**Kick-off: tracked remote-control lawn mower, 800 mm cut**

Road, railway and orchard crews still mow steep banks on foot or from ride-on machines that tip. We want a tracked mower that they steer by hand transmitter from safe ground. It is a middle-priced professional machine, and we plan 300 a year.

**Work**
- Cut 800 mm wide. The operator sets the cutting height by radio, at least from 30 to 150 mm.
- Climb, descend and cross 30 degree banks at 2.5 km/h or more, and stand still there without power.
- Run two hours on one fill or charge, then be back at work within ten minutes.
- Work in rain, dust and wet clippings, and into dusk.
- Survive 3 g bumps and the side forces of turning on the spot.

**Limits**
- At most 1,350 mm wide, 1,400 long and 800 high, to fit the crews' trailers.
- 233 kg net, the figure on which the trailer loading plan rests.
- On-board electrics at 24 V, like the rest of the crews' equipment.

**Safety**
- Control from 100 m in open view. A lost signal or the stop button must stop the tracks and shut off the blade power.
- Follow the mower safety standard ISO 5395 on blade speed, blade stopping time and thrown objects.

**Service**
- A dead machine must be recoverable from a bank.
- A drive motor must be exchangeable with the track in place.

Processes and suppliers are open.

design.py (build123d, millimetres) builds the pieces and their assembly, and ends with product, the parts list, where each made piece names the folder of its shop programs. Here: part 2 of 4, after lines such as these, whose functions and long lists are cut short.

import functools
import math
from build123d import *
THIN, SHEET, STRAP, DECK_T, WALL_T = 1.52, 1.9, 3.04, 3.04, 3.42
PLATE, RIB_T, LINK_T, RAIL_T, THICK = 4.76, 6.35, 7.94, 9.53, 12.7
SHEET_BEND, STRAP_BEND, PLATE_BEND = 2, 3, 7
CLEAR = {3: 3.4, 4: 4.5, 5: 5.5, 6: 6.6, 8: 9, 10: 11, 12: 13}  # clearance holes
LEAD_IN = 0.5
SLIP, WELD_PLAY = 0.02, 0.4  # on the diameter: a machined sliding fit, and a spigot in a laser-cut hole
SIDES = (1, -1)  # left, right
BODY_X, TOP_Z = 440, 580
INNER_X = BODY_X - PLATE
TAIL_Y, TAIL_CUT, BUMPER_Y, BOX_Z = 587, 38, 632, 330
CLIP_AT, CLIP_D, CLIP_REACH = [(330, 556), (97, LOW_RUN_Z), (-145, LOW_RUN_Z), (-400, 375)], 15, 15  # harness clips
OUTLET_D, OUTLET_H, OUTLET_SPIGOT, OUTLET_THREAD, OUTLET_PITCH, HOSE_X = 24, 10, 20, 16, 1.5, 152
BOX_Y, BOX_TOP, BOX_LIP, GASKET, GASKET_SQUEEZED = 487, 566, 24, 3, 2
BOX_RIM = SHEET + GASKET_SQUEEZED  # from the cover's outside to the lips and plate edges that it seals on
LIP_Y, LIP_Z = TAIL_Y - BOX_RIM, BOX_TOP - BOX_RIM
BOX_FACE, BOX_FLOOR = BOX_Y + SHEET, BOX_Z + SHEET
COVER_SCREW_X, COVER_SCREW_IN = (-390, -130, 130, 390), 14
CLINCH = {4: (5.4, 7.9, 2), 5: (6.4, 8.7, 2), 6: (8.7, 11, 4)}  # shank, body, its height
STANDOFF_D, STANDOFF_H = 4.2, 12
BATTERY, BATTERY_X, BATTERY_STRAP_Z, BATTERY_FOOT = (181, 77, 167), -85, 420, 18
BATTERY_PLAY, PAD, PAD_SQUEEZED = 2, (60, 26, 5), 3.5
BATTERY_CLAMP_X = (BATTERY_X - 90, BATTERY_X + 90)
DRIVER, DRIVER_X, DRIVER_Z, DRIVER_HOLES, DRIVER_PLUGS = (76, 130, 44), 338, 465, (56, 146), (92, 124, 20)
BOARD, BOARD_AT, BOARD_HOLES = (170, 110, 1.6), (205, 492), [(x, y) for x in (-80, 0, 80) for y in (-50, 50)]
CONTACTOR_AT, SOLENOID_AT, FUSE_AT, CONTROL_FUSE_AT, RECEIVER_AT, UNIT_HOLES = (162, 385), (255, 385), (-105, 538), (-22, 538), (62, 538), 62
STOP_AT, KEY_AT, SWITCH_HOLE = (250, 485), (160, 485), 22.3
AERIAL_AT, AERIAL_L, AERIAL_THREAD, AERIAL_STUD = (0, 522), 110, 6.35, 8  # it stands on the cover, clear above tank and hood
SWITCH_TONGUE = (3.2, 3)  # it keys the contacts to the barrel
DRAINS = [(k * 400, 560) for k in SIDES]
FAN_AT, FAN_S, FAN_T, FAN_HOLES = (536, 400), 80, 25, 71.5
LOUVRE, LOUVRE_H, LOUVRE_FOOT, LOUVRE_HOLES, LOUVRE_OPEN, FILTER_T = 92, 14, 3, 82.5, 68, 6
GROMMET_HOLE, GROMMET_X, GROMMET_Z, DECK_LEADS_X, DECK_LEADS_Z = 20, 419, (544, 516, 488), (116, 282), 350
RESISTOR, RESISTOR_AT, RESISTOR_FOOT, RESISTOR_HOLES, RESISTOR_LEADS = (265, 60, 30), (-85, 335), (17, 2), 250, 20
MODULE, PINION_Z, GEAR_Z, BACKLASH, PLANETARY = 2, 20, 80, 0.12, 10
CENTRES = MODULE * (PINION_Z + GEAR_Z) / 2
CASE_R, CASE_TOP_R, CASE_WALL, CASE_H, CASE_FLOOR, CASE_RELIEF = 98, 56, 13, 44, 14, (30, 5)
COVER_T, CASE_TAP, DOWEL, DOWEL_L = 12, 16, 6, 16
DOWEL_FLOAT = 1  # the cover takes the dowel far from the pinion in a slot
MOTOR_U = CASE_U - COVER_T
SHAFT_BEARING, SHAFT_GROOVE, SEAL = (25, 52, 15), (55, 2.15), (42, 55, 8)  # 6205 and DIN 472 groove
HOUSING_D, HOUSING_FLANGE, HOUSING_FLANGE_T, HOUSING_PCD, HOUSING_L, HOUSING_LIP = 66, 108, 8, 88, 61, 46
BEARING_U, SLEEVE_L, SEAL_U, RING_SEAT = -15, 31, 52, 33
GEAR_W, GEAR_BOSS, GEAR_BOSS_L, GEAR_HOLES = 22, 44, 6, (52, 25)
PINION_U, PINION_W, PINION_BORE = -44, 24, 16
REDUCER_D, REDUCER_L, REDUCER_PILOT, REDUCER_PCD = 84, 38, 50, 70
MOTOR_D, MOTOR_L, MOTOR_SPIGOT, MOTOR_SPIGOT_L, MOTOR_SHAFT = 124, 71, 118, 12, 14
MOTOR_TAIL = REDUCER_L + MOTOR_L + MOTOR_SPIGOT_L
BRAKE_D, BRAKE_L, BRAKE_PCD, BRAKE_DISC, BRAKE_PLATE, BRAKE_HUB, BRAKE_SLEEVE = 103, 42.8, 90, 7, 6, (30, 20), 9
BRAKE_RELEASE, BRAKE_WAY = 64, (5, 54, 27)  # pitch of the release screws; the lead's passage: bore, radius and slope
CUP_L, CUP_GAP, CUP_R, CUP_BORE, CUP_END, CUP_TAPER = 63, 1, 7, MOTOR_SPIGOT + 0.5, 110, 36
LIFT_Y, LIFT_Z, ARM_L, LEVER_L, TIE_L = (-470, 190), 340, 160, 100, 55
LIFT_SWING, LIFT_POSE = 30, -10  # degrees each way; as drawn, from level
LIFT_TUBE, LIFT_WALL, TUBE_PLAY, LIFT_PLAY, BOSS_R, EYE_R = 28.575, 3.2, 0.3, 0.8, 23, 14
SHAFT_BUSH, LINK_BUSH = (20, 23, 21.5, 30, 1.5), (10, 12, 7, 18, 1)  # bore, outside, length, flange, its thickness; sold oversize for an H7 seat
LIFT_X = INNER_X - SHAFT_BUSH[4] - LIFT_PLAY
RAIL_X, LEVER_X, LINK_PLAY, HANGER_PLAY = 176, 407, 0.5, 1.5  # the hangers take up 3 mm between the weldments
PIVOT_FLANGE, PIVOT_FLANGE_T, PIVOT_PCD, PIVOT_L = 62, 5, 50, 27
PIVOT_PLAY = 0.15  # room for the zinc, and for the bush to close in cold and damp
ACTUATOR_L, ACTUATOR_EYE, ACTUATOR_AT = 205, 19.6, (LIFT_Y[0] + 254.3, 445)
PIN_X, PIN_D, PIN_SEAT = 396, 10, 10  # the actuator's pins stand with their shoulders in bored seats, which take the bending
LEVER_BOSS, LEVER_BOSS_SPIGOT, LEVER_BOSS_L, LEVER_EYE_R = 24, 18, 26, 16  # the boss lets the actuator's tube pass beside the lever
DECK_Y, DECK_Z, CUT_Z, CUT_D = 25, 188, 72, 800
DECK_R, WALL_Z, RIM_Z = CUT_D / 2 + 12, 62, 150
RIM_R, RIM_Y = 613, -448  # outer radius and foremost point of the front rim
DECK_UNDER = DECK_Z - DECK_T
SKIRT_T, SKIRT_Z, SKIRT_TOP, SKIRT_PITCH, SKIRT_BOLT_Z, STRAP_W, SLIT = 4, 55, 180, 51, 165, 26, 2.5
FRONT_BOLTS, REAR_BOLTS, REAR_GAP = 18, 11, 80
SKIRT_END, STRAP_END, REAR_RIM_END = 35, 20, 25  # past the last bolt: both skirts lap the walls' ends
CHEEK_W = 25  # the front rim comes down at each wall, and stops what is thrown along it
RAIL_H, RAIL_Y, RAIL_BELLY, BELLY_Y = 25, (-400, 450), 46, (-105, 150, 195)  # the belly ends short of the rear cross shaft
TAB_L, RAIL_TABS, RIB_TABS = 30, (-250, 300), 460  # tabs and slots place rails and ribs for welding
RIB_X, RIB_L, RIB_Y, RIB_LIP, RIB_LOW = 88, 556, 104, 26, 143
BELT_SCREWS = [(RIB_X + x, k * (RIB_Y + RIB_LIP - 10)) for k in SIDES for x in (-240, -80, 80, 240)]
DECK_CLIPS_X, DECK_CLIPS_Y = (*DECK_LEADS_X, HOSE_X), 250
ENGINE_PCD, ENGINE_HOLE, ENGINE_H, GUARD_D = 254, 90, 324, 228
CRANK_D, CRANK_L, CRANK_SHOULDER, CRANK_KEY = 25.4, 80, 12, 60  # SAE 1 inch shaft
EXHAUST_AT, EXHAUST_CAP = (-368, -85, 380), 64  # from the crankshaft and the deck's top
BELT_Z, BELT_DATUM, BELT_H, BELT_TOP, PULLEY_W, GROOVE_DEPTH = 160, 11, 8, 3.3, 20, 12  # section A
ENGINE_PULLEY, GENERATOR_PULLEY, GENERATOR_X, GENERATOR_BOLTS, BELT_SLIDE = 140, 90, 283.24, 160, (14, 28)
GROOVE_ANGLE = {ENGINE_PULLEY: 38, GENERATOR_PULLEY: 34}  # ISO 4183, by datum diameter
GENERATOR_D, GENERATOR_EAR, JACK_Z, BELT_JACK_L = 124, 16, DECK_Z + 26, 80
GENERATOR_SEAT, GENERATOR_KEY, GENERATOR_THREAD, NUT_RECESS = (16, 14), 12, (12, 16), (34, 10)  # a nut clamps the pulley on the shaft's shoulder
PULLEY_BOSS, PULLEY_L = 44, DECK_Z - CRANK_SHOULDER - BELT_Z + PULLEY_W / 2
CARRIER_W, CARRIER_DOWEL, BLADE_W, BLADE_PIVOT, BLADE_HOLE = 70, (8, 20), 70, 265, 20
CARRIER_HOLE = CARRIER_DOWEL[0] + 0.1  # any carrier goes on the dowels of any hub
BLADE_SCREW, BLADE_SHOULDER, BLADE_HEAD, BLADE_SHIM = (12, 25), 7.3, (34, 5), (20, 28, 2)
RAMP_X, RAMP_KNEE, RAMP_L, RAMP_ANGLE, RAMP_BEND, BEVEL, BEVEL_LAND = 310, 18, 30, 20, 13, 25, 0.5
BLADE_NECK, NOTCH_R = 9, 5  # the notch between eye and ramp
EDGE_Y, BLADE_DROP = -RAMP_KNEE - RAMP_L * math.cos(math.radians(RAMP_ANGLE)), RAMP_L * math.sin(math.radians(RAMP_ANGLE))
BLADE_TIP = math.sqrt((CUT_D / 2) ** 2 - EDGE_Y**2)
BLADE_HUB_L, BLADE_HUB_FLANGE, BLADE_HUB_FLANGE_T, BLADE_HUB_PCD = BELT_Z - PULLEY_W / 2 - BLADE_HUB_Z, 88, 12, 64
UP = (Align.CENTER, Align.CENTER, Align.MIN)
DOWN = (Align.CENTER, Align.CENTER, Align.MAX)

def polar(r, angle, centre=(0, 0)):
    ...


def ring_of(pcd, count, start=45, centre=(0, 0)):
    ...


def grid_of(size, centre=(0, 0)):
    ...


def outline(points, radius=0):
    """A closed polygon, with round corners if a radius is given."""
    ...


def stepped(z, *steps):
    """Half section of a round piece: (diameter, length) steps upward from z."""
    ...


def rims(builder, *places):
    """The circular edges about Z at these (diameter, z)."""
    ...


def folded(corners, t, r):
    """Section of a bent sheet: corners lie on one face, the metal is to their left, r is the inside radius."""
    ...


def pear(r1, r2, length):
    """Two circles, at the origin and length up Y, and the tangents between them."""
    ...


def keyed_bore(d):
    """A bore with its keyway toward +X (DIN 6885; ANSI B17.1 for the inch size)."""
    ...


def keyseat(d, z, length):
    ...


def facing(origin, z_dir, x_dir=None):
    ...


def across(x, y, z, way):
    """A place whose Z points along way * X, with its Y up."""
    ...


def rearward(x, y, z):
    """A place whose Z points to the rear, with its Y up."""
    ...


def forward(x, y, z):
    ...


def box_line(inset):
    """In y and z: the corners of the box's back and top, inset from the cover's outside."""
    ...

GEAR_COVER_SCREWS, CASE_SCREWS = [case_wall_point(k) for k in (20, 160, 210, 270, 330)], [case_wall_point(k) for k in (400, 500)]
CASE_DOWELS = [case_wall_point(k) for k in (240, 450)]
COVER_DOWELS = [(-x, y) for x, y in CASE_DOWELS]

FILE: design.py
def make_gear_case():
    """It lies with its open side up, on z = CASE_H. It is packed with grease, and shut with liquid gasket."""
    with BuildPart() as case:
        extrude(pear(CASE_R, CASE_TOP_R, CENTRES), CASE_H, (0, 0, 1))
        extrude(Pos(0, 0, CASE_FLOOR) * pear(CASE_R - CASE_WALL, CASE_TOP_R - CASE_WALL, CENTRES), CASE_H, (0, 0, 1), mode=Mode.SUBTRACT)
        Hole(HOUSING_D / 2)
        with Locations((0, CENTRES, CASE_FLOOR)):
            Cylinder(CASE_RELIEF[0] / 2, CASE_RELIEF[1], align=DOWN, mode=Mode.SUBTRACT)  # room for the pinion's circlip
        with Locations(*ring_of(HOUSING_PCD, 4)):
            Hole(8 / 2)  # M8
        with Locations(*CASE_SCREWS):
            Hole(CLEAR[6] / 2)
        with Locations(*[(x, y, CASE_H) for x, y in GEAR_COVER_SCREWS]):
            Cylinder(6 / 2, CASE_TAP, align=DOWN, mode=Mode.SUBTRACT)  # M6
            Cylinder(5 / 2, CASE_TAP + 4, align=DOWN, mode=Mode.SUBTRACT)
        with Locations(*CASE_DOWELS):
            Hole((DOWEL - 0.02) / 2)
    return case.part


def dowel_slot(width):
    """Round the gear cover's far dowel, pointing at the near one."""
    far, near = COVER_DOWELS
    with BuildSketch() as slot:
        with Locations(far):
            SlotCenterToCenter(DOWEL_FLOAT, width, rotation=math.degrees(math.atan2(near[1] - far[1], near[0] - far[0])))
    return slot.sketch


def make_gear_cover():
    """The face toward the gears is up, on z = COVER_T."""
    with BuildPart() as cover:
        extrude(pear(CASE_R, CASE_TOP_R, CENTRES), COVER_T, (0, 0, 1))
        with Locations((0, CENTRES)):
            Hole(REDUCER_PILOT / 2)
        with Locations(*[(x, y, COVER_T) for x, y in ring_of(REDUCER_PCD, 4, 0, (0, CENTRES))]):
            CounterBoreHole(CLEAR[6] / 2, 11 / 2, 6.5)
        with Locations(*CASE_SCREWS):
            Hole(6 / 2)  # M6
        with Locations(*GEAR_COVER_SCREWS):
            Hole(CLEAR[6] / 2)
        with Locations(COVER_DOWELS[1]):
            Hole((DOWEL + SLIP) / 2)
        extrude(dowel_slot(DOWEL + SLIP), COVER_T, (0, 0, 1), mode=Mode.SUBTRACT)
    return cover.part


def gear_teeth(teeth):
    """Involute spur teeth of 20 degrees, with a tooth on +X."""
    pitch = MODULE * teeth / 2
    base, tip, root = pitch * math.cos(math.radians(20)), pitch + MODULE, pitch - 1.25 * MODULE
    involute = lambda r: math.tan(a := math.acos(min(base / r, 1))) - a
    half = lambda r: math.degrees((math.pi * MODULE / 2 - BACKLASH) / (2 * pitch) + involute(pitch) - involute(r))
    start, step = max(base, root + 0.6), 360 / teeth
    flank, foot = (start, (start + tip) / 2, tip), half(start) + math.degrees(0.45 / root)
    edges = []
    for a in (k * step for k in range(teeth)):
        for k in SIDES:
            edges.append(Edge.make_line(polar(root, a + k * foot), polar(root + 0.45, a + k * half(start))))
            edges.append(Edge.make_line(polar(root + 0.45, a + k * half(start)), polar(start, a + k * half(start))))
            edges.append(Edge.make_three_point_arc(*[polar(r, a + k * half(r)) for r in flank]))
        edges.append(Edge.make_line(polar(tip, a - half(tip)), polar(tip, a + half(tip))))
        edges.append(Edge.make_line(polar(root, a + foot), polar(root, a + step - foot)))
    return Face(Wire(edges))


def gear_blank():
    with BuildPart() as blank:
        revolve(stepped(0, (MODULE * (GEAR_Z + 2), GEAR_W), (GEAR_BOSS, GEAR_BOSS_L - 1), (RING_SEAT, 1)), Axis.Z)
        Hole(SHAFT_BEARING[0] / 2)
        chamfer(rims(blank, (SHAFT_BEARING[0], 0)), LEAD_IN)
    return blank.part


def make_gear_wheel():
    with BuildPart() as gear:
        add(gear_blank())
        extrude(gear_teeth(GEAR_Z), GEAR_W + GEAR_BOSS_L, (0, 0, 1), mode=Mode.INTERSECT)
        extrude(keyed_bore(SHAFT_BEARING[0]), GEAR_W + GEAR_BOSS_L, mode=Mode.SUBTRACT)
        with PolarLocations(GEAR_HOLES[0], 6):
            Hole(GEAR_HOLES[1] / 2)
    return gear.part


def pinion_blank():
    with BuildPart() as blank:
        Cylinder(MODULE * (PINION_Z + 2) / 2, PINION_W, align=UP)
        Hole(PINION_BORE / 2)
        chamfer(rims(blank, (PINION_BORE, 0)), LEAD_IN)
    return blank.part


def make_pinion():
    with BuildPart() as pinion:
        add(pinion_blank())
        extrude(gear_teeth(PINION_Z), PINION_W, (0, 0, 1), mode=Mode.INTERSECT)
        extrude(keyed_bore(PINION_BORE), PINION_W, mode=Mode.SUBTRACT)
    return pinion.part


# The gear motor's origin is its mounting face; its shaft points to +Z and its body to -Z.
OUTPUT_SHOULDER = PINION_U - MOTOR_U
POWER_GLAND, SIGNAL_GLAND = (REDUCER_L + 18, 140), (REDUCER_L + MOTOR_L - 8, 48)  # place along the motor, degrees up from the front
CUP_SCREWS = [facing((*polar(CUP_BORE / 2 + THIN, a), MOTOR_SPIGOT_L / 2), (*polar(1, a), 0)) for a in (90, 210, 330)]


def make_reducer_housing():
    with BuildPart() as housing:
        revolve(stepped(-REDUCER_L, (MOTOR_D - 16, 7), (REDUCER_D, REDUCER_L - 7), (REDUCER_PILOT - 0.04, 5)), Axis.Z)
        chamfer(rims(housing, (REDUCER_PILOT - 0.04, 5)), LEAD_IN)
        revolve(stepped(-REDUCER_L, (66, 22), (22.2, REDUCER_L)), Axis.Z, mode=Mode.SUBTRACT)
        with Locations(*ring_of(REDUCER_PCD, 4, 0)):
            Cylinder(6 / 2, 14, align=DOWN, mode=Mode.SUBTRACT)  # M6
    return housing.part


def make_reducer_output():
    with BuildPart() as output:
        revolve(stepped(4 - REDUCER_L, (62, 17.5), (22, REDUCER_L - 21.5 + OUTPUT_SHOULDER), (PINION_BORE - SLIP, PINION_W), (15.2, 1.1), (PINION_BORE - SLIP, 1.5)), Axis.Z)
        with Locations((0, 0, -REDUCER_L)):
            Cylinder(MOTOR_SHAFT / 2 + 0.3, 16, align=UP, mode=Mode.SUBTRACT)  # the sun lies in the planet carrier
        extrude(keyseat(PINION_BORE, OUTPUT_SHOULDER + PINION_W / 2, 20), PINION_BORE, mode=Mode.SUBTRACT)
    return output.part


def gland_place(along, angle, side=1):
    way = (*polar(1, 90 + side * (90 - angle)), 0)
    return facing(Vector(way) * (MOTOR_D / 2 - 8) - Vector(0, 0, along), way, (0, 0, 1))


def brake_way(side):
    """The passage of the brake's lead, from the end shield's face to the inside of the signal gland."""
    _, r, slope = BRAKE_WAY
    turn = Rot(0, 0, 90 + side * (90 - SIGNAL_GLAND[1]))
    return turn * Pos(r, 0, -MOTOR_TAIL) * Rot(0, -slope, 0)


def make_motor_housing(side):
    with BuildPart() as housing:
        revolve(stepped(-REDUCER_L - MOTOR_L, (MOTOR_D, 5), (MOTOR_D - 14, MOTOR_L - 10), (MOTOR_D, 5)), Axis.Z)
        with Locations((0, 0, -REDUCER_L)):
            with PolarLocations(MOTOR_D / 2 - 4.5, 28):
                Box(8, 3.5, MOTOR_L, align=DOWN)  # cooling fins
        with Locations(gland_place(*SIGNAL_GLAND, side)):
            Cylinder(7, 14, align=UP)
        with Locations(gland_place(*POWER_GLAND, side)):
            Box(32, 32, 24, align=UP)  # terminal box
            with Locations(Location((0, 0, 13), (0, 90, 0))):
                Cylinder(9, 26, align=UP)
        revolve(stepped(-MOTOR_TAIL, (MOTOR_SHAFT + 0.2, MOTOR_SPIGOT_L + 4), (100, MOTOR_L - 10), (MOTOR_SHAFT + 0.2, 6)), Axis.Z, mode=Mode.SUBTRACT)
        with Locations(gland_place(*SIGNAL_GLAND, side)):
            Cylinder(8 / 2, 28, mode=Mode.SUBTRACT)
        with Locations(brake_way(side)):
            Cylinder(BRAKE_WAY[0] / 2, 42, mode=Mode.SUBTRACT)
    return housing.part


def make_motor_shield():
    """The motor's cast-iron end shield; the brake's disc bears on its face."""
    with BuildPart() as shield:
        revolve(stepped(-MOTOR_TAIL, (MOTOR_SPIGOT, MOTOR_SPIGOT_L)), Axis.Z)
        Hole(MOTOR_SHAFT / 2 + 0.1)
        with Locations(*[(x, y, -MOTOR_TAIL) for x, y in ring_of(BRAKE_PCD, 3, 90)]):
            Cylinder(5 / 2, 11, align=UP, mode=Mode.SUBTRACT)  # M5, for the brake
        with Locations(*[Pos(0, 0, -MOTOR_TAIL) * place for place in CUP_SCREWS]):
            Cylinder(4 / 2, 10, align=DOWN, mode=Mode.SUBTRACT)  # M4, for its cover
        with Locations(*[brake_way(side) for side in SIDES]):
            Cylinder(BRAKE_WAY[0] / 2, 42, mode=Mode.SUBTRACT)
    return shield.part


def make_motor_stator():
    with BuildPart() as stator:
        with Locations((0, 0, -REDUCER_L - 12)):
            Cylinder(100 / 2, MOTOR_L - 22, align=DOWN)
            Hole(57 / 2)
            with PolarLocations(37, 12):
                Hole(5)  # winding slots
    return stator.part


def make_motor_rotor():
    with BuildPart() as rotor:
        revolve(stepped(-MOTOR_TAIL - 22, (MOTOR_SHAFT, 22 + MOTOR_SPIGOT_L + 10), (56, MOTOR_L - 22), (MOTOR_SHAFT, 27.5)), Axis.Z)
        extrude(keyseat(MOTOR_SHAFT, -MOTOR_TAIL - BRAKE_HUB[1] / 2, 16), MOTOR_SHAFT, mode=Mode.SUBTRACT)
    return rotor.part


def make_brake_body():
    """Two M5 screws, put through it into the plate, free the track for towing."""
    low = BRAKE_DISC + BRAKE_PLATE + 0.2
    with BuildPart() as body:
        revolve(stepped(low, (BRAKE_D, BRAKE_L - low)), Axis.Z)
        chamfer(rims(body, (BRAKE_D, BRAKE_L)), 1)
        with PolarLocations(BRAKE_PCD / 2, 3, 90):
            Cylinder(BRAKE_SLEEVE / 2, low, align=UP)  # spacer sleeves
            Hole(5.3 / 2)
        Hole(BRAKE_HUB[0] / 2 + 0.5)
        with PolarLocations(BRAKE_RELEASE / 2, 2):
            Hole(CLEAR[5] / 2)
    return body.part


def make_brake_plate():
    with BuildPart() as plate:
        revolve(stepped(BRAKE_DISC, (BRAKE_D - 1, BRAKE_PLATE)), Axis.Z)
        Hole(BRAKE_HUB[0] / 2 + 0.5)
        with PolarLocations(BRAKE_PCD / 2, 3, 90):
            Hole(BRAKE_SLEEVE / 2 + 0.2)
        with PolarLocations(BRAKE_RELEASE / 2, 2):
            Hole(5 / 2)  # M5
    return plate.part


def make_brake_rotor():
    with BuildPart() as rotor:
        revolve(stepped(0, (BRAKE_PCD - BRAKE_SLEEVE - 2, BRAKE_DISC), (BRAKE_HUB[0], BRAKE_HUB[1] - BRAKE_DISC)), Axis.Z)
        extrude(keyed_bore(MOTOR_SHAFT), BRAKE_HUB[1], mode=Mode.SUBTRACT)
    return rotor.part


def make_brake_cover():
    """Its closed end lies on z = 0, and its rim stops short of the motor's shoulder."""
    with BuildPart() as cup:
        with BuildSketch(Plane.XZ):
            add(folded([(0, 0), (CUP_END / 2, 0), (CUP_BORE / 2 + THIN, CUP_TAPER), (CUP_BORE / 2 + THIN, CUP_L - CUP_GAP)], THIN, CUP_R - THIN))
        revolve(axis=Axis.Z)
        with Locations(*[Pos(0, 0, CUP_L - MOTOR_SPIGOT_L) * place for place in CUP_SCREWS]):
            Cylinder(CLEAR[4] / 2, 6, mode=Mode.SUBTRACT)
    return cup.part


# ---------------------------------------------------------------- deck lift; arms and levers point along Y
def make_cross_shaft():
    with BuildPart() as shaft:
        Cylinder(LIFT_TUBE / 2, 2 * LIFT_X)
        Hole(LIFT_TUBE / 2 - LIFT_WALL)
        with Locations(*[(0, 0, k * (LIFT_X - SHAFT_BUSH[2] / 2 - 2)) for k in SIDES]):
            Cylinder(SHAFT_BUSH[1] / 2, SHAFT_BUSH[2] + 4, mode=Mode.SUBTRACT)
    return shaft.part


def crank(t, holes, eye=EYE_R):
    """A plate that is welded on a cross shaft; holes gives the diameter at each radius."""
    with BuildPart() as plate:
        with BuildSketch():
            add(pear(BOSS_R, eye, max(holes)))
            Circle((LIFT_TUBE + TUBE_PLAY) / 2, mode=Mode.SUBTRACT)
            for r, d in holes.items():
                with Locations((0, r)):
                    Circle(d / 2, mode=Mode.SUBTRACT)
        extrude(amount=t / 2, both=True)
    return plate.part


def make_lift_arm():
    return crank(LINK_T, {ARM_L: LINK_BUSH[1]})


def make_front_lever():
    return crank(THICK, {TIE_L: 8, LEVER_L: LEVER_BOSS_SPIGOT + WELD_PLAY}, LEVER_EYE_R)  # M8


def make_lever_boss():
    collar = LEVER_X - PIN_X
    with BuildPart() as boss:
        revolve(stepped(0, (LEVER_BOSS, collar), (LEVER_BOSS_SPIGOT, LEVER_BOSS_L - collar)), Axis.Z)
        revolve(stepped(0, (PIN_D + SLIP, PIN_SEAT), (8, LEVER_BOSS_L)), Axis.Z, mode=Mode.SUBTRACT)  # M8
        chamfer(rims(boss, (LEVER_BOSS, 0), (PIN_D + SLIP, 0), (LEVER_BOSS_SPIGOT, LEVER_BOSS_L)), LEAD_IN)
    return boss.part


def make_rear_lever():
    return crank(THICK, {TIE_L: 8})  # M8


def make_tie_rod():
    length = LIFT_Y[1] - LIFT_Y[0]
    with BuildPart() as rod:
        with BuildSketch():
            SlotCenterToCenter(length, 2 * EYE_R - 2)
            with GridLocations(length, 0, 2, 1):
                Circle(LINK_BUSH[1] / 2, mode=Mode.SUBTRACT)
        extrude(amount=LINK_T / 2, both=True)
    return rod.part


def make_pivot_pin():
    d = SHAFT_BUSH[0] - PIVOT_PLAY
    with BuildPart() as pin:
        revolve(stepped(-PIVOT_L, (d, PIVOT_L), (PIVOT_FLANGE, PIVOT_FLANGE_T)), Axis.Z)
        chamfer(rims(pin, (d, -PIVOT_L)), 1)
        with Locations(*ring_of(PIVOT_PCD, 3, 90)):
            Hole(CLEAR[6] / 2)
    return pin.part


# The actuator's origin is its rear pin, which lies along Y; the rod points to +Z and the motor lies at -X.
ACTUATOR_ROD, ACTUATOR_TUBE, ACTUATOR_MOTOR, ACTUATOR_BOX = 20, 36, 44, (14, 30)


def make_actuator_housing():
    low, high, top = ACTUATOR_BOX[0], sum(ACTUATOR_BOX), ACTUATOR_L - 17
    with BuildPart() as housing:
        with BuildSketch(Plane.XY.offset(low)):
            with Locations((-ACTUATOR_MOTOR / 2, 0)):
                SlotCenterToCenter(ACTUATOR_MOTOR, ACTUATOR_MOTOR + 6)
        extrude(amount=ACTUATOR_BOX[1])
        fillet(housing.edges().group_by(Axis.Z)[0] + housing.edges().group_by(Axis.Z)[-1], 2.5)
        revolve(stepped(high, (ACTUATOR_TUBE, top - high - 14), (ACTUATOR_TUBE + 3, 14)), Axis.Z)
        with BuildSketch(Plane.XZ):
            Rectangle(ACTUATOR_ROD, low, align=(Align.CENTER, Align.MIN))
            Circle(ACTUATOR_ROD / 2)
            Circle(PIN_D / 2 + 0.1, mode=Mode.SUBTRACT)
        extrude(amount=ACTUATOR_EYE / 2, both=True)
        with Locations((-ACTUATOR_MOTOR, 0, low)):
            Cylinder(5, 10, align=DOWN)  # cable gland
        with Locations((0, 0, high)):
            Cylinder(ACTUATOR_ROD / 2 + 0.15, ACTUATOR_L, align=UP, mode=Mode.SUBTRACT)
    return housing.part


def make_actuator_motor():
    with BuildPart() as motor:
        with Locations((-ACTUATOR_MOTOR, 0, sum(ACTUATOR_BOX))):
            Cylinder(ACTUATOR_MOTOR / 2 - 1, 85, align=UP)
        fillet(motor.edges().group_by(Axis.Z)[-1], 3)
    return motor.part


def make_actuator_rod():
    with BuildPart() as rod:
        revolve(stepped(sum(ACTUATOR_BOX), (ACTUATOR_ROD, ACTUATOR_L + 11 - sum(ACTUATOR_BOX))), Axis.Z)
        chamfer(rod.edges().group_by(Axis.Z)[-1], 2)
        with Locations(*[(0, k * (ACTUATOR_EYE / 2 + 1), ACTUATOR_L) for k in SIDES]):
            Box(ACTUATOR_ROD, 2, 32, mode=Mode.SUBTRACT)
        with Locations(facing((0, 0, ACTUATOR_L), (0, 1, 0))):
            Hole(PIN_D / 2 + 0.1)
    return rod.part


def lift_point(shaft, radius, angle):
    """In y and z: a point on a cross shaft's arm (angle 0) or lever (90), as drawn."""
    return polar(radius, LIFT_POSE + angle, (LIFT_Y[shaft], LIFT_Z))


# ---------------------------------------------------------------- cutting deck; x and y are measured from the crankshaft
DECK_X = DECK_R + WALL_T
RIM_CENTRE = (0, RIM_Y + RIM_R - DECK_Y)
CORNER_Y = RIM_CENTRE[1] - math.sqrt(RIM_R**2 - DECK_X**2)
FRONT_RIM_ANGLE = math.degrees(math.asin(DECK_R / (RIM_R - WALL_T)))  # both rims meet the walls corner to corner, for a weld from outside
# A skirt: the centre and radius of the face that it lies on, the direction of its middle, its bolts
FRONT_SKIRT, REAR_SKIRT = (RIM_CENTRE, RIM_R, -90, FRONT_BOLTS), ((0, CUT_D / 2 + REAR_GAP - RIM_R), RIM_R, 90, REAR_BOLTS)


def skirt_places(skirt, z, out=0):
    """A place at each bolt of a skirt, out from the deck's face, with Z outward and Y up."""
    centre, r, middle, bolts = skirt
    angles = [middle + math.degrees((k - (bolts - 1) / 2) * SKIRT_PITCH / r) for k in range(bolts)]
    return [facing((*polar(r + out, a, centre), z), (*polar(1, a), 0), (*polar(1, a + 90), 0)) for a in angles]


def skirt_angle(skirt, end):
    """From a skirt's middle to the place that lies end past its last bolt."""
    return math.degrees(((skirt[3] - 1) / 2 * SKIRT_PITCH + end) / skirt[1])


def arc_band(centre, r, t, middle, half):
    """A rolled strip seen from above: from r to r + t, half degrees to each side of middle."""
    inner, outer = ([polar(radius, middle + k * half, centre) for k in (-1, 0, 1)] for radius in (r, r + t))
    with BuildSketch() as band:
        with BuildLine():
            ThreePointArc(*inner)
            ThreePointArc(*outer)
            Line(inner[0], outer[0])
            Line(inner[2], outer[2])
        make_face()
    return band.sketch


def rear_corner(inset):
    return polar(RIM_R - inset, 90 - skirt_angle(REAR_SKIRT, REAR_RIM_END), REAR_SKIRT[0])


def wall_line(r):
    """Corners of the left wall's face that lies r from the crankshaft: from the rear rim along a tangent, and on to the front rim."""
    x, y = rear_corner(WALL_T)
    turn = math.atan2(y, x) - math.acos(DECK_R / math.hypot(x, y))
    return [polar(r - DECK_R, math.degrees(turn), (x, y)), (r, r * math.tan(turn / 2)), (r, polar(RIM_R - WALL_T, FRONT_RIM_ANGLE - 90, RIM_CENTRE)[1])]


def make_deck_top():
    wall, corner = wall_line(DECK_X), rear_corner(0)
    with BuildPart() as top:
        with BuildSketch(Plane.XY.offset(DECK_UNDER)):
            with BuildLine():
                FilletPolyline(*wall[:2], (DECK_X, CORNER_Y), radius=DECK_X)
                Line(wall[0], corner)
                mirror(about=Plane.YZ)
                ThreePointArc(corner, (0, CUT_D / 2 + REAR_GAP), (-corner[0], corner[1]))
                ThreePointArc((-DECK_X, CORNER_Y), (0, RIM_Y - DECK_Y), (DECK_X, CORNER_Y))
            make_face()
            Circle(ENGINE_HOLE / 2, mode=Mode.SUBTRACT)
            with Locations(*ring_of(ENGINE_PCD, 4)):
                Circle(CLEAR[10] / 2, mode=Mode.SUBTRACT)
            with Locations(*[(x - CLIP_REACH, DECK_CLIPS_Y - DECK_Y) for x in DECK_CLIPS_X]):
                Circle(CLINCH[4][0] / 2, mode=Mode.SUBTRACT)
            with Locations(*[(k * (RAIL_X + RAIL_T / 2), y - DECK_Y) for k in SIDES for y in RAIL_TABS]):
                Rectangle(RAIL_T + WELD_PLAY, TAB_L + WELD_PLAY, mode=Mode.SUBTRACT)
            with Locations(*grid_of((RIB_TABS, 2 * RIB_Y + STRAP), (RIB_X, 0))):
                Rectangle(TAB_L + WELD_PLAY, STRAP + WELD_PLAY, mode=Mode.SUBTRACT)
            with Locations((GENERATOR_X + (BELT_SLIDE[1] - BELT_SLIDE[0]) / 2, 0)):  # the generator slides in to fit the belt, and out to tighten it
                SlotCenterToCenter(sum(BELT_SLIDE), 30, mode=Mode.SUBTRACT)
                with GridLocations(0, GENERATOR_BOLTS, 1, 2):
                    SlotCenterToCenter(sum(BELT_SLIDE), CLEAR[8], mode=Mode.SUBTRACT)
        extrude(amount=DECK_T, dir=(0, 0, 1))
    return top.part


def make_deck_wall():
    """One side of the deck, about its middle height; turned over, it is the other. The cut grass leaves between their rear ends."""
    with BuildPart() as wall:
        extrude(folded(wall_line(DECK_R), WALL_T, DECK_R), (DECK_UNDER - WALL_Z) / 2, both=True)
    return wall.part


def make_deck_rib():
    with BuildPart() as rib:
        with BuildSketch(Plane.YZ):
            add(folded([(RIB_Y, DECK_UNDER), (RIB_Y, RIB_LOW), (RIB_Y + RIB_LIP, RIB_LOW)], STRAP, STRAP_BEND))
        extrude(amount=RIB_L / 2, both=True)
        with Locations(*[(k * RIB_TABS / 2, RIB_Y + STRAP / 2, DECK_UNDER) for k in SIDES]):
            Box(TAB_L, STRAP, DECK_T - LEAD_IN, align=UP)
        with Locations(*[(x - RIB_X, y, RIB_LOW) for x, y in BELT_SCREWS if y > 0]):
            Cylinder(CLINCH[6][0] / 2, STRAP, align=UP, mode=Mode.SUBTRACT)
    return rib.part


def make_belt_cover():
    """Its ends stand up between the ribs."""
    left, right, low, top = RIB_X + RIB_L / 2, RIB_X - RIB_L / 2, RIB_LOW - THIN, DECK_UNDER - 1
    with BuildPart() as cover:
        with BuildSketch(Plane.XZ):
            add(folded([(right, top), (right, low), (left, low), (left, top)], THIN, SHEET_BEND))
        extrude(amount=RIB_Y - 1, both=True)
        with Locations((RIB_X, 0, low)):
            Box(RIB_L - 16, 2 * (RIB_Y + RIB_LIP), THIN, align=UP)
        Hole(PULLEY_BOSS / 2 + 2)
        with Locations(*BELT_SCREWS):
            Hole((CLEAR[6] + 1) / 2)  # wide, for the play of the ribs
    return cover.part


def make_nut_plate():
    """It lies under the generator's slots, so that the belt is set from above."""
    with BuildPart() as plate:
        with BuildSketch():
            SlotCenterToCenter(GENERATOR_BOLTS, 24, rotation=90)
            Circle(24)
            Circle(28 / 2, mode=Mode.SUBTRACT)
            with GridLocations(0, GENERATOR_BOLTS, 1, 2):
                Circle(8 / 2, mode=Mode.SUBTRACT)  # M8
        extrude(amount=RIB_T)
    return plate.part


def deck_rim(skirt, half, low):
    with BuildPart() as rim:
        extrude(Pos(0, 0, low) * arc_band(skirt[0], skirt[1] - WALL_T, WALL_T, skirt[2], half), DECK_UNDER - low, (0, 0, 1))
        with Locations(*skirt_places(skirt, SKIRT_BOLT_Z)):
            Cylinder(CLEAR[6] / 2, 3 * WALL_T, mode=Mode.SUBTRACT)
    return rim.part


def make_front_rim():
    centre, r, middle, _ = FRONT_SKIRT
    with BuildPart() as rim:
        add(deck_rim(FRONT_SKIRT, FRONT_RIM_ANGLE, WALL_Z))
        with BuildSketch():  # the grass comes in between the cheeks
            add(arc_band(centre, r - 2 * WALL_T, 3 * WALL_T, middle, FRONT_RIM_ANGLE - math.degrees(CHEEK_W / r)))
        extrude(amount=RIM_Z, dir=(0, 0, 1), mode=Mode.SUBTRACT)
    return rim.part


def make_rear_rim():
    return deck_rim(REAR_SKIRT, skirt_angle(REAR_SKIRT, REAR_RIM_END), RIM_Z)


def skirt_strip(skirt, out, t, low, high, end):
    with BuildPart() as strip:
        extrude(Pos(0, 0, low) * arc_band(skirt[0], skirt[1] + out, t, skirt[2], skirt_angle(skirt, end)), high - low, (0, 0, 1))
        with Locations(*skirt_places(skirt, SKIRT_BOLT_Z, out)):
            Cylinder(CLEAR[6] / 2, 3 * t, mode=Mode.SUBTRACT)
    return strip.part


def flaps(skirt):
    """It is slit under every second bolt; the end flaps are whole."""
    with BuildPart() as rubber:
        add(skirt_strip(skirt, 0, SKIRT_T, SKIRT_Z, SKIRT_TOP, SKIRT_END))
        with Locations(*skirt_places(skirt, SKIRT_Z)[2:-1:2]):
            Box(SLIT, 2 * (SKIRT_BOLT_Z - STRAP_W / 2 - SKIRT_Z), 3 * SKIRT_T, mode=Mode.SUBTRACT)
    return rubber.part


def make_front_skirt():
    return flaps(FRONT_SKIRT)


def make_rear_skirt():
    return flaps(REAR_SKIRT)


def skirt_strap(skirt):
    return skirt_strip(skirt, SKIRT_T, STRAP, SKIRT_BOLT_Z - STRAP_W / 2, SKIRT_BOLT_Z + STRAP_W / 2, STRAP_END)


def make_front_strap():
    return skirt_strap(FRONT_SKIRT)


def make_rear_strap():
    return skirt_strap(REAR_SKIRT)


def make_deck_rail():
    """A stiffener with the two hangers of one side."""
    pins, top, belly = [lift_point(k, ARM_L, 0) for k in (0, 1)], DECK_Z + RAIL_H, DECK_Z + RAIL_BELLY
    (front, _), (rear, _) = pins
    with BuildPart() as rail:
        with BuildSketch(Plane.YZ):
            add(outline([(RAIL_Y[0], DECK_Z), (RAIL_Y[1], DECK_Z), (RAIL_Y[1], DECK_Z + 6), (rear + 32, top), (BELLY_Y[2], top), (BELLY_Y[1], belly), (BELLY_Y[0], belly),
                         (front + 32, top), (front - 32, top), (RAIL_Y[0], DECK_Z + 6)]))
            for y, z in pins:
                add(outline([(y - 32, top), (y + 32, top), (y + EYE_R, z), (y - EYE_R, z)]))
            with Locations(*[(y, DECK_Z) for y in RAIL_TABS]):
                Rectangle(TAB_L, DECK_T - LEAD_IN, align=(Align.CENTER, Align.MAX))
            with Locations(*pins):
                Circle(EYE_R)
            with Locations(*pins, (DECK_Y, JACK_Z)):
                Circle(8 / 2, mode=Mode.SUBTRACT)  # M8
        extrude(amount=RAIL_T / 2, both=True)
    return rail.part


def groove_width(datum_d, depth):
    return BELT_DATUM + 2 * (BELT_TOP - depth) * math.tan(math.radians(GROOVE_ANGLE[datum_d] / 2))


def groove_section(datum_d, depth):
    """In r and z: the groove of a pulley, from its rim to this depth."""
    flank = [(datum_d / 2 + BELT_TOP - k, groove_width(datum_d, k) / 2) for k in (depth, 0)]
    return Plane.XZ * outline(flank + [(r, -z) for r, z in reversed(flank)])


def pulley(datum_d, bore):
    """A pulley for an A-section belt, whose middle lies on z = 0."""
    with BuildPart() as wheel:
        revolve(stepped(-PULLEY_W / 2, (datum_d + 2 * BELT_TOP, PULLEY_W), (PULLEY_BOSS, PULLEY_L - PULLEY_W)), Axis.Z)
        revolve(groove_section(datum_d, GROOVE_DEPTH), Axis.Z, mode=Mode.SUBTRACT)
        Hole(bore / 2)
        chamfer(rims(wheel, (bore, PULLEY_L - PULLEY_W / 2)), LEAD_IN)
        extrude(keyed_bore(bore), PULLEY_L, both=True, mode=Mode.SUBTRACT)
    return wheel.part


def make_engine_pulley():
    return pulley(ENGINE_PULLEY, CRANK_D)

def make_generator_pulley():
    """Its nut lies in a recess, clear of the belt cover."""
    with BuildPart() as wheel:
        add(pulley(GENERATOR_PULLEY, GENERATOR_SEAT[0]))
        revolve(stepped(-PULLEY_W / 2, NUT_RECESS), Axis.Z, mode=Mode.SUBTRACT)
    return wheel.part


def make_belt():
    """Bent round a pulley, its flanks close to that groove's angle."""
    leave = math.degrees(math.acos((ENGINE_PULLEY - GENERATOR_PULLEY) / 2 / GENERATOR_X))
    large, small = ([Pos(x, 0) * Rot(0, 0, k * leave) * groove_section(d, BELT_H) for k in SIDES] for x, d in ((0, ENGINE_PULLEY), (GENERATOR_X, GENERATOR_PULLEY)))
    with BuildPart() as belt:
        revolve(large[0], Axis.Z, 360 - 2 * leave)
        for run in zip(large, small):
            loft(run, ruled=True)
        revolve(small[1], Axis((GENERATOR_X, 0, 0), (0, 0, 1)), 2 * leave)
    return belt.part


def make_blade_hub():
    with BuildPart() as hub:
        revolve(stepped(0, (BLADE_HUB_FLANGE, BLADE_HUB_FLANGE_T), (PULLEY_BOSS, BLADE_HUB_L - BLADE_HUB_FLANGE_T)), Axis.Z)
        Hole(CRANK_D / 2)
        chamfer(rims(hub, (CRANK_D, BLADE_HUB_L), (PULLEY_BOSS, BLADE_HUB_L)), LEAD_IN)
        extrude(keyed_bore(CRANK_D), BLADE_HUB_L, mode=Mode.SUBTRACT)
        with Locations(*ring_of(BLADE_HUB_PCD, 2, 90)):
            Hole(10 / 2)  # M10
        with Locations(*ring_of(BLADE_HUB_PCD, 2, 0)):
            Hole((CARRIER_DOWEL[0] - 0.02) / 2)
    return hub.part


def make_blade_carrier():
    """Two dowels centre it on the hub. The blades are paired by weight, and the rotor is balanced on a mandrel."""
    with BuildPart() as carrier:
        with BuildSketch():
            SlotCenterToCenter(2 * BLADE_PIVOT, CARRIER_W)
            Circle(BLADE_HUB_FLANGE / 2 + 6)
            Circle(11.5 / 2, mode=Mode.SUBTRACT)  # for the 7/16 inch crankshaft bolt
            with Locations(*ring_of(BLADE_HUB_PCD, 2, 90)):
                Circle(CLEAR[10] / 2, mode=Mode.SUBTRACT)
            with Locations(*ring_of(BLADE_HUB_PCD, 2, 0)):
                Circle(CARRIER_HOLE / 2, mode=Mode.SUBTRACT)
            with Locations(*ring_of(2 * BLADE_PIVOT, 2, 0)):
                Circle((BLADE_SCREW[0] + 0.2) / 2, mode=Mode.SUBTRACT)
        extrude(amount=LINK_T)
    return carrier.part


def make_blade_screw():
    """Its shoulder seats on the carrier, and leaves the blade and its shim free."""
    (d, length), (head, height) = BLADE_SCREW, BLADE_HEAD
    with BuildPart() as screw:
        revolve(stepped(-length, (d, length), (BLADE_HOLE - 0.3, BLADE_SHOULDER), (head, height)), Axis.Z)
        chamfer(rims(screw, (d, -length)), 1)
        chamfer(rims(screw, (head, BLADE_SHOULDER + height)), height - 1.5)
        extrude(Pos(0, 0, BLADE_SHOULDER + height) * hexagon(10), -6.5, mode=Mode.SUBTRACT)
    return screw.part


def blade_blank():
    """It leads with a ramp that is bent down to the cutting edge, on z = 0, and lifts the grass. Nothing stands above its flat back:
    flung out about its one screw, it swings from a stone right round under the carrier."""
    with BuildPart() as blade:
        with BuildSketch(Plane.XY.offset(BLADE_DROP)) as flat:
            back, front = BLADE_W / 2, -BLADE_NECK - NOTCH_R - 1
            add(outline([(BLADE_PIVOT, -BLADE_NECK), (RAMP_X, -BLADE_NECK), (RAMP_X, front), (BLADE_TIP, front), (BLADE_TIP, back), (BLADE_PIVOT, back)]))
            with Locations((BLADE_PIVOT, 0)):
                Circle(BLADE_W / 2)
                Circle(BLADE_HOLE / 2, mode=Mode.SUBTRACT)
            fillet(flat.vertices().filter_by_position(Axis.Y, -BLADE_NECK - 0.1, -BLADE_NECK + 0.1), NOTCH_R)
        extrude(amount=PLATE, dir=(0, 0, 1))
        with BuildSketch(Plane.YZ.offset(RAMP_X)):
            add(folded([(EDGE_Y, 0), (-RAMP_KNEE, BLADE_DROP), (0, BLADE_DROP)], PLATE, RAMP_BEND))
        extrude(amount=BLADE_TIP - RAMP_X, dir=(1, 0, 0))
    return blade.part


def make_blade():
    run = (PLATE - BEVEL_LAND) / math.tan(math.radians(BEVEL))
    with BuildPart() as blade:
        add(blade_blank())
        with BuildSketch(Plane.YZ.offset(RAMP_X)):
            with Locations(Pos(EDGE_Y, 0) * Rot(0, 0, RAMP_ANGLE)):
                add(outline([(0, BEVEL_LAND), (run, PLATE), (0, PLATE)]))
        extrude(amount=BLADE_TIP - RAMP_X, dir=(1, 0, 0), mode=Mode.SUBTRACT)
    return blade.part


# The engine's origin is the middle of its mounting face
CASE_TOP, SHROUD_D, SHROUD_TOP, STARTER_AT, MUFFLER_AT, CLEANER_AT = 190, 270, 300, (118, 82), (-268, -130, 115), (150, -190, 150)
OIL_AT, FUEL_INLET = (123, -28), (HOSE_X, -99, 190)


def make_engine_block():
    with BuildPart() as block:
        revolve(stepped(-8, (ENGINE_HOLE - 10, 8), (236, 52), (246, 10), (226, CASE_TOP - 62)), Axis.Z)
        with Locations(*ring_of(ENGINE_PCD, 4)):
            Cylinder(16, 34, align=UP)
            Cylinder(10 / 2, 28, align=UP, mode=Mode.SUBTRACT)  # M10
        with Locations(forward(0, -90, 120)):
            Cylinder(52, 150, align=UP)
            with Locations(*[(0, 0, 34 + 11 * k) for k in range(11)]):
                Box(140, 128, 3.5)  # cooling fins
            with Locations((0, 0, 150)):
                Box(124, 116, 26, align=UP)
        with Locations((*OIL_AT, 50)):
            Cylinder(13, 160, align=UP)  # oil filler
        revolve(stepped(-8, (35.2, 40), (190, CASE_TOP - 52), (35.2, 20)), Axis.Z, mode=Mode.SUBTRACT)
    return block.part


def make_valve_cover():
    with BuildPart() as cover:
        with Locations(forward(0, -266, 120)):
            Box(104, 96, 24, align=UP)
        fillet(cover.edges().filter_by(Axis.Y), 18)
        fillet(cover.edges().group_by(Axis.Y)[0], 8)
    return cover.part


def make_engine_shroud():
    with BuildPart() as shroud:
        revolve(stepped(CASE_TOP, (SHROUD_D - 60, 52), (SHROUD_D, SHROUD_TOP - CASE_TOP - 52)), Axis.Z)
        fillet(rims(shroud, (SHROUD_D, SHROUD_TOP)), 16)
        with BuildSketch(Plane.XY.offset(CASE_TOP)):
            add(outline([(-100, -20), (-76, -262), (76, -262), (100, -20)], 20))
        extrude(amount=46)
        revolve(stepped(CASE_TOP, (196, SHROUD_TOP - CASE_TOP)), Axis.Z, mode=Mode.SUBTRACT)
    return shroud.part


def make_guard_ring():
    with BuildPart() as ring:
        revolve(stepped(SHROUD_TOP, (GUARD_D, ENGINE_H - SHROUD_TOP)), Axis.Z)
        Hole(GUARD_D / 2 - 8)
        fillet(rims(ring, (GUARD_D, ENGINE_H)), 5)
    return ring.part


def make_guard_grille():
    with BuildPart() as grille:
        with BuildSketch(Plane.XY.offset(ENGINE_H - 5)):
            for r in range(GUARD_D // 2 - 8, 40, -11):
                Circle(r)
                Circle(r - 3, mode=Mode.SUBTRACT)
            Circle(36)
            with PolarLocations(34, 16):
                Rectangle(GUARD_D / 2 - 44, 3.5, align=(Align.MIN, Align.CENTER))
        extrude(amount=4)
    return grille.part


def make_crankshaft():
    with BuildPart() as shaft:
        revolve(stepped(-CRANK_L, (CRANK_D - SLIP, CRANK_L - CRANK_SHOULDER), (35, CRANK_SHOULDER + 32.5), (150, CASE_TOP - 53), (35, 26), (186, 50), (60, 44)), Axis.Z)
        chamfer(rims(shaft, (CRANK_D - SLIP, -CRANK_L)), 1)
        with Locations((0, 0, CASE_TOP + 55.5)):
            with PolarLocations(68, 16):
                Box(46, 3, 44, align=UP)  # the flywheel's fan
        with Locations((0, 0, -CRANK_L)):
            Cylinder(11.11 / 2, 30, align=UP, mode=Mode.SUBTRACT)  # 7/16-20 UNF
        extrude(keyseat(CRANK_D, -(CRANK_L + CRANK_SHOULDER) / 2, CRANK_KEY), CRANK_D, mode=Mode.SUBTRACT)
    return shaft.part


def make_starter():
    with BuildPart() as starter:
        with Locations((*STARTER_AT, 66)):
            Cylinder(33, 120, align=UP)
        fillet(starter.edges().group_by(Axis.Z)[0], 6)
        with Locations(rearward(STARTER_AT[0], STARTER_AT[1] + 30, 150)):
            with GridLocations(0, 30, 1, 2):
                Cylinder(4, 12, align=UP)  # terminal and earth studs
        Cylinder(226 / 2, CASE_TOP, align=UP, mode=Mode.SUBTRACT)
    return starter.part


def make_muffler():
    x, y, z = MUFFLER_AT
    with BuildPart() as muffler:
        with Locations(rearward(x, y, z)):
            Cylinder(56, 230)
        fillet(muffler.edges().filter_by(GeomType.CIRCLE), 14)
        with Locations(across(-62, -253, 120, -1)):
            Cylinder(12, 50, align=UP)
        with Locations((-112, -253, 120)):
            Sphere(13)
        with Locations(facing((-112, -253, 120), (x + 112, 70, 0))):
            Cylinder(12, 160, align=UP)
        with BuildLine() as stack:
            FilletPolyline((x, EXHAUST_AT[1], z), (*EXHAUST_AT[:2], z), (*EXHAUST_AT[:2], EXHAUST_AT[2] - 12), radius=40)
        with BuildSketch(Plane((x, EXHAUST_AT[1], z), z_dir=(-1, 0, 0))):
            Circle(16)
        sweep(path=stack.line)
        revolve(Pos(*EXHAUST_AT[:2]) * stepped(EXHAUST_AT[2] - 22, (EXHAUST_CAP - 14, 12), (EXHAUST_CAP, 8), (12, 2)), Axis((*EXHAUST_AT[:2], 0), (0, 0, 1)))  # rain cap
    return muffler.part


def make_air_cleaner():
    with BuildPart() as cleaner:
        with Locations(CLEANER_AT):
            Box(84, 150, 130)
        fillet(cleaner.edges(), 16)
        with Locations(across(62, -253, 120, 1)):
            Cylinder(12, 60, align=UP)  # carburettor
        with Locations(rearward(*FUEL_INLET)):
            Cylinder(3.5, 16, align=DOWN)  # fuel pump's inlet
    return cleaner.part


def make_dipstick():
    with BuildPart() as cap:
        with Locations((*OIL_AT, 210)):
            Cylinder(17, 16, align=UP)
    return cap.part


def make_generator_case():
    with BuildPart() as case:
        revolve(stepped(0, (GENERATOR_D, 34), (112, 64), (GENERATOR_D, 34), (96, 22)), Axis.Z)
        with BuildSketch():
            SlotCenterToCenter(GENERATOR_BOLTS, 30, rotation=90)
        extrude(amount=GENERATOR_EAR)
        with Locations((0, 0, 117)):
            with PolarLocations(GENERATOR_D / 2, 18):
                Box(10, 8, 20, mode=Mode.SUBTRACT)  # air slots
        with Locations((0, 20, 154)):
            Box(40, 24, 14, align=UP)  # terminal block of its regulator
        with GridLocations(0, GENERATOR_BOLTS, 1, 2):
            Hole(CLEAR[8] / 2)
        revolve(stepped(0, (22.2, 20), (80, 96)), Axis.Z, mode=Mode.SUBTRACT)
    return case.part


def make_generator_rotor():
    (d, seat), (thread, length) = GENERATOR_SEAT, GENERATOR_THREAD
    end = -CRANK_SHOULDER - seat - length
    with BuildPart() as rotor:
        revolve(stepped(end, GENERATOR_THREAD, (d - SLIP, seat), (22, CRANK_SHOULDER + 20.5), (79, 95)), Axis.Z)
        chamfer(rims(rotor, (thread, end), (d - SLIP, end + length)), LEAD_IN)
        extrude(keyseat(d, -CRANK_SHOULDER - seat / 2, GENERATOR_KEY), d, mode=Mode.SUBTRACT)
    return rotor.part


# ---------------------------------------------------------------- electrical box
BATTERY_TOP = BOX_FLOOR + BATTERY[2]
STRAP_X, STRAP_Y = BATTERY[0] + PAD_SQUEEZED, BATTERY[1] + PAD_SQUEEZED  # inside the batteries' strap
STRAP_SCREWS = [(BATTERY_X + k * (STRAP_X + SHEET + BATTERY_FOOT / 2 + 2), BATTERY_STRAP_Z) for k in SIDES]
CLAMP_SCREWS = [(x, BATTERY_TOP + 16) for x in BATTERY_CLAMP_X]
DRIVER_SCREWS = [p for k in SIDES for p in grid_of(DRIVER_HOLES, (k * DRIVER_X, DRIVER_Z))]
UNIT_SCREWS = [(x + k * UNIT_HOLES / 2, z) for x, z in (CONTACTOR_AT, SOLENOID_AT, FUSE_AT, CONTROL_FUSE_AT, RECEIVER_AT) for k in SIDES]
GROMMETS = [(k * GROMMET_X, z) for k in SIDES for z in GROMMET_Z] + [(x, DECK_LEADS_Z) for x in DECK_LEADS_X]
STANDOFFS = [(BOARD_AT[0] + x, BOARD_AT[1] + y) for x, y in BOARD_HOLES]
LID_SCREWS = [(x, BOX_Y + COVER_SCREW_IN) for x in COVER_SCREW_X]
PANEL_SCREWS = [(x, BOX_Z + COVER_SCREW_IN) for x in COVER_SCREW_X]


def make_box_tray():
    with BuildPart() as tray:
        with BuildSketch(Plane.YZ):
            add(folded([(BOX_Y + BOX_LIP, LIP_Z), (BOX_Y, LIP_Z), (BOX_Y, BOX_Z), (LIP_Y, BOX_Z), (LIP_Y, BOX_Z + BOX_LIP)], SHEET, SHEET_BEND))
        extrude(amount=INNER_X, both=True)
        with BuildSketch(Plane.XZ.offset(-BOX_Y)):
            with Locations(*STRAP_SCREWS, *CLAMP_SCREWS, *DRIVER_SCREWS, *UNIT_SCREWS):
                Circle(CLINCH[4][0] / 2)
            with Locations(*STANDOFFS):
                Circle(STANDOFF_D / 2)
            with Locations(*GROMMETS):
                Circle(GROMMET_HOLE / 2)
        extrude(amount=-SHEET, mode=Mode.SUBTRACT)
        with Locations(*[(x, y, LIP_Z) for x, y in LID_SCREWS], *[rearward(x, LIP_Y, z) for x, z in PANEL_SCREWS]):
            Cylinder(CLINCH[5][0] / 2, SHEET, align=DOWN, mode=Mode.SUBTRACT)
        with Locations(*[(x, y, BOX_Z) for x, y in DRAINS]):
            Cylinder(6 / 2, SHEET, align=UP, mode=Mode.SUBTRACT)
    return tray.part


def make_box_cover():
    """It lies on gaskets, over the tray's lips and the side plates' edges."""
    with BuildPart() as cover:
        with BuildSketch(Plane.YZ):
            add(folded([(TAIL_Y, BOX_Z + 2), *box_line(0), (BOX_Y, BOX_TOP)], SHEET, SHEET_BEND))
        extrude(amount=BODY_X, both=True)
        with BuildSketch(Plane.XZ.offset(-TAIL_Y)):
            with Locations(STOP_AT, KEY_AT):
                Circle(SWITCH_HOLE / 2)
        extrude(amount=SHEET, mode=Mode.SUBTRACT)
        with Locations((*AERIAL_AT, BOX_TOP)):
            Cylinder(CLEAR[6] / 2, SHEET, align=DOWN, mode=Mode.SUBTRACT)
        with Locations(*[(x, y, BOX_TOP) for x, y in LID_SCREWS], *[rearward(x, TAIL_Y, z) for x, z in PANEL_SCREWS]):
            Cylinder((CLEAR[5] + 1) / 2, SHEET, align=DOWN, mode=Mode.SUBTRACT)  # wide, for the play of five bends
    return cover.part


def make_lip_gasket():
    with BuildPart() as gasket:
        Box(2 * INNER_X, 2 * (BOX_LIP - COVER_SCREW_IN), GASKET, align=UP)
        with Locations(*[(x, 0) for x in COVER_SCREW_X]):
            Hole(CLEAR[5] / 2)
    return gasket.part


def make_edge_gasket():
    start, end = BOX_Z + 2 * COVER_SCREW_IN - BOX_LIP, BOX_Y + 2 * COVER_SCREW_IN - BOX_LIP
    seat, back = ([(TAIL_Y - inset, start), *box_line(inset), (end, BOX_TOP - inset)] for inset in (BOX_RIM, BOX_RIM - GASKET))
    with BuildPart() as gasket:
        with BuildSketch(Plane.YZ):
            add(outline(back + seat[::-1]))
        extrude(amount=PLATE / 2, both=True)
    return gasket.part


def make_air_louvre():
    """Its Y is up. The slats shed rain and spray, and hold the filter mat against the side plate."""
    with BuildPart() as louvre:
        with BuildSketch():
            RectangleRounded(LOUVRE, LOUVRE, 4)
        extrude(amount=LOUVRE_FOOT)
        with BuildSketch():
            RectangleRounded(LOUVRE_OPEN + 6, LOUVRE_OPEN + 6, 4)
        extrude(amount=LOUVRE_H)
        Box(LOUVRE_OPEN, LOUVRE_OPEN, LOUVRE_H, align=UP, mode=Mode.SUBTRACT)
        with BuildSketch(Plane.YZ):
            with GridLocations(LOUVRE_OPEN / 8, 0, 8, 1):
                add(outline([(5, FILTER_T), (3.5, FILTER_T), (-5, LOUVRE_H), (-3.5, LOUVRE_H)]))
        extrude(amount=LOUVRE_OPEN / 2, both=True)
        with Locations(*grid_of((LOUVRE_HOLES, LOUVRE_HOLES))):
            Hole(CLEAR[4] / 2)
        with Locations(*grid_of((FAN_HOLES, FAN_HOLES))):
            Cylinder(2.5, 1, align=UP, mode=Mode.SUBTRACT)  # room for the fan screws' tips
    return louvre.part


def make_air_filter():
    with BuildPart() as mat:
        Box(LOUVRE_OPEN, LOUVRE_OPEN, FILTER_T, align=UP)
    return mat.part


def make_battery_strap():
    foot = STRAP_X + SHEET + BATTERY_FOOT
    with BuildPart() as strap:
        with BuildSketch():
            add(folded([(-foot, 0), (-STRAP_X, 0), (-STRAP_X, STRAP_Y), (STRAP_X, STRAP_Y), (STRAP_X, 0), (foot, 0)], SHEET, SHEET_BEND))
        extrude(amount=15, both=True)
        with Locations(*[rearward(p[0] - BATTERY_X, 0, 0) for p in STRAP_SCREWS]):
            Cylinder(CLEAR[4] / 2, SHEET, align=UP, mode=Mode.SUBTRACT)
    return strap.part


def make_battery_clamp():
    with BuildPart() as clamp:
        with BuildSketch(Plane.YZ):
            add(folded([(0, 26), (0, 0), (40, 0)], SHEET, SHEET_BEND))
        extrude(amount=20, both=True)
        with BuildSketch(Plane.XZ):
            with Locations((0, CLAMP_SCREWS[0][1] - BATTERY_TOP)):
                SlotCenterToCenter(2 * BATTERY_PLAY, CLEAR[4], rotation=90)  # it is set down onto the battery
        extrude(amount=-SHEET, mode=Mode.SUBTRACT)
    return clamp.part


def make_battery_pad():
    with BuildPart() as pad:
        Box(*PAD, align=UP)
    return pad.part


def make_control_board():
    with BuildPart() as board:
        with BuildSketch():
            Rectangle(*BOARD[:2])
            with Locations(*BOARD_HOLES):
                Circle(3.2 / 2, mode=Mode.SUBTRACT)
        extrude(amount=BOARD[2])
    return board.part


def make_battery():
    with BuildPart() as battery:
        Box(*BATTERY, align=UP)
        fillet(battery.edges().filter_by(Axis.Z) + battery.edges().group_by(Axis.Z)[0], 3)
        with Locations((0, 20, BATTERY[2])):
            with GridLocations(BATTERY[0] - 30, 0, 2, 1):
                Cylinder(6, 8, align=UP)  # terminals
    return battery.part


def make_motor_driver():
    with BuildPart() as driver:
        Box(DRIVER[0], DRIVER_HOLES[1] + 12, 2, align=UP)
        Box(*DRIVER, align=UP)
        with Locations((0, 0, DRIVER[2])):
            Box(*DRIVER_PLUGS, align=DOWN)  # a row of plugs on each side
            with GridLocations(9, 0, 8, 1):
                Box(5, DRIVER[1], 10, align=DOWN, mode=Mode.SUBTRACT)  # fins
        with Locations(*grid_of(DRIVER_HOLES)):
            Hole(CLEAR[4] / 2)
    return driver.part


def footed(width):
    """The mounting foot of a small electrical unit."""
    with BuildSketch() as foot:
        RectangleRounded(UNIT_HOLES + 12, width, 4)
        with GridLocations(UNIT_HOLES, 0, 2, 1):
            Circle(CLEAR[4] / 2, mode=Mode.SUBTRACT)
    return foot.sketch


def make_solenoid():
    """The starter solenoid and the main contactor have this body."""
    with BuildPart() as unit:
        extrude(footed(24), 2)
        Cylinder(22, 34, align=UP)
        with Locations((0, 0, 34)):
            Box(46, 40, 14, align=UP)
            with GridLocations(28, 0, 2, 1):
                Cylinder(3, 28, align=UP)  # power studs
            with GridLocations(0, 26, 1, 2):
                Box(6.3, 0.8, 22, align=UP)  # coil tabs
    return unit.part


def make_fuse_holder():
    with BuildPart() as holder:
        extrude(footed(24), 2)
        Box(48, 24, 20, align=UP)
        with GridLocations(30, 0, 2, 1):
            Cylinder(2.5, 30, align=UP)
    return holder.part


def make_receiver():
    with BuildPart() as receiver:
        extrude(footed(26), 2)
        Box(46, 26, 15, align=UP)
        with Locations((10, 0, 15)):
            Box(22, 9, 8, align=UP)  # channel plugs
    return receiver.part


def make_aerial():
    """A half-wave whip in rubber, which bends under a branch."""
    foot = 14
    with BuildPart() as aerial:
        revolve(stepped(-AERIAL_STUD, (AERIAL_THREAD, AERIAL_STUD), (13, foot)), Axis.Z)  # SMA bulkhead thread, 1/4-36
        with Locations((0, 0, foot)):
            Cone(10 / 2, 7 / 2, AERIAL_L - foot, align=UP)
        fillet(rims(aerial, (7, AERIAL_L)), 3)
        chamfer(rims(aerial, (13, foot)), 1)
    return aerial.part


def make_braking_resistor():
    """A wire winding, potted in a ribbed aluminium section."""
    length, width, height = RESISTOR
    with BuildPart() as resistor:
        Box(length, width - 16, RESISTOR_FOOT[1], align=UP)
        Box(length - 2 * RESISTOR_FOOT[0], width, height, align=UP)
        with Locations((0, 0, height)):
            with GridLocations(0, 7, 1, 7):
                Box(length, 3, 2, align=DOWN, mode=Mode.SUBTRACT)
        with GridLocations(RESISTOR_HOLES, 0, 2, 1):
            Hole(CLEAR[5] / 2)
    return resistor.part


def make_fan_frame():
    with BuildPart() as frame:
        with BuildSketch():
            RectangleRounded(FAN_S, FAN_S, 3.5)
        extrude(amount=FAN_T)
        Hole(76.4 / 2)
        Cylinder(35 / 2, 3, align=UP)
        with PolarLocations(28, 4):
            Box(23, 4, 3, align=UP)
        with Locations(*grid_of((FAN_HOLES, FAN_HOLES))):
            Hole(4.3 / 2)
    return frame.part


def make_fan_rotor():
    with BuildPart() as rotor:
        revolve(stepped(3.4, (35, FAN_T - 4)), Axis.Z)
        with Locations((0, 0, 14)):
            with PolarLocations(26, 7):
                Box(20, 22, 1.2, rotation=(45, 0, 0))
    return rotor.part


def make_switch_body():
    """The body of a 22 mm panel switch: collar and threaded barrel."""
    with BuildPart() as body:
        revolve(stepped(-13, (22, 13), (29.5, 11)), Axis.Z)
        fillet(rims(body, (29.5, 11)), 1.2)
        with Locations((0, 0, 11)):
            Cylinder(18.3 / 2, 6, align=DOWN, mode=Mode.SUBTRACT)
        with Locations((0, 0, -13)):
            Box(22, *SWITCH_TONGUE, align=UP, mode=Mode.SUBTRACT)
    return body.part


def make_switch_nut():
    with BuildPart() as nut:
        revolve(stepped(-SHEET - 6, (29, 6)), Axis.Z)
        Hole(22 / 2)
        with PolarLocations(29 / 2, 12):
            Hole(1.4)
    return nut.part


def make_switch_contacts():
    with BuildPart() as contacts:
        with Locations((0, 0, -SHEET - 7)):
            Box(29.5, 29.5, 12 - SHEET, align=DOWN)
            Cylinder(22 / 2, 6 - SHEET, align=DOWN, mode=Mode.SUBTRACT)  # it latches over the barrel
        with Locations((0, 0, -13)):
            Box(23, *SWITCH_TONGUE, align=UP)
        with Locations((0, 0, -19)):
            with GridLocations(10, 0, 2, 1):
                Box(9.7, 38, 28, align=DOWN)
    return contacts.part


def make_stop_head():
    with BuildPart() as head:
        revolve(stepped(10, (18, 10), (40, 19)), Axis.Z)
        fillet(rims(head, (40, 39)), 9)
    return head.part


def make_switch_key():
    with BuildPart() as key:
        revolve(stepped(5, (18, 7)), Axis.Z)
        with BuildSketch(Plane.YZ):
            with Locations((0, 17)):
                Rectangle(8, 12)
            with Locations((0, 30)):
                RectangleRounded(24, 18, 7)
        extrude(amount=1, both=True)
    return key.part


# ---------------------------------------------------------------- standard parts
def hexagon(flats):
    with BuildSketch() as sketch:
        RegularPolygon(flats / 2, 6, major_radius=False)
    return sketch.sketch
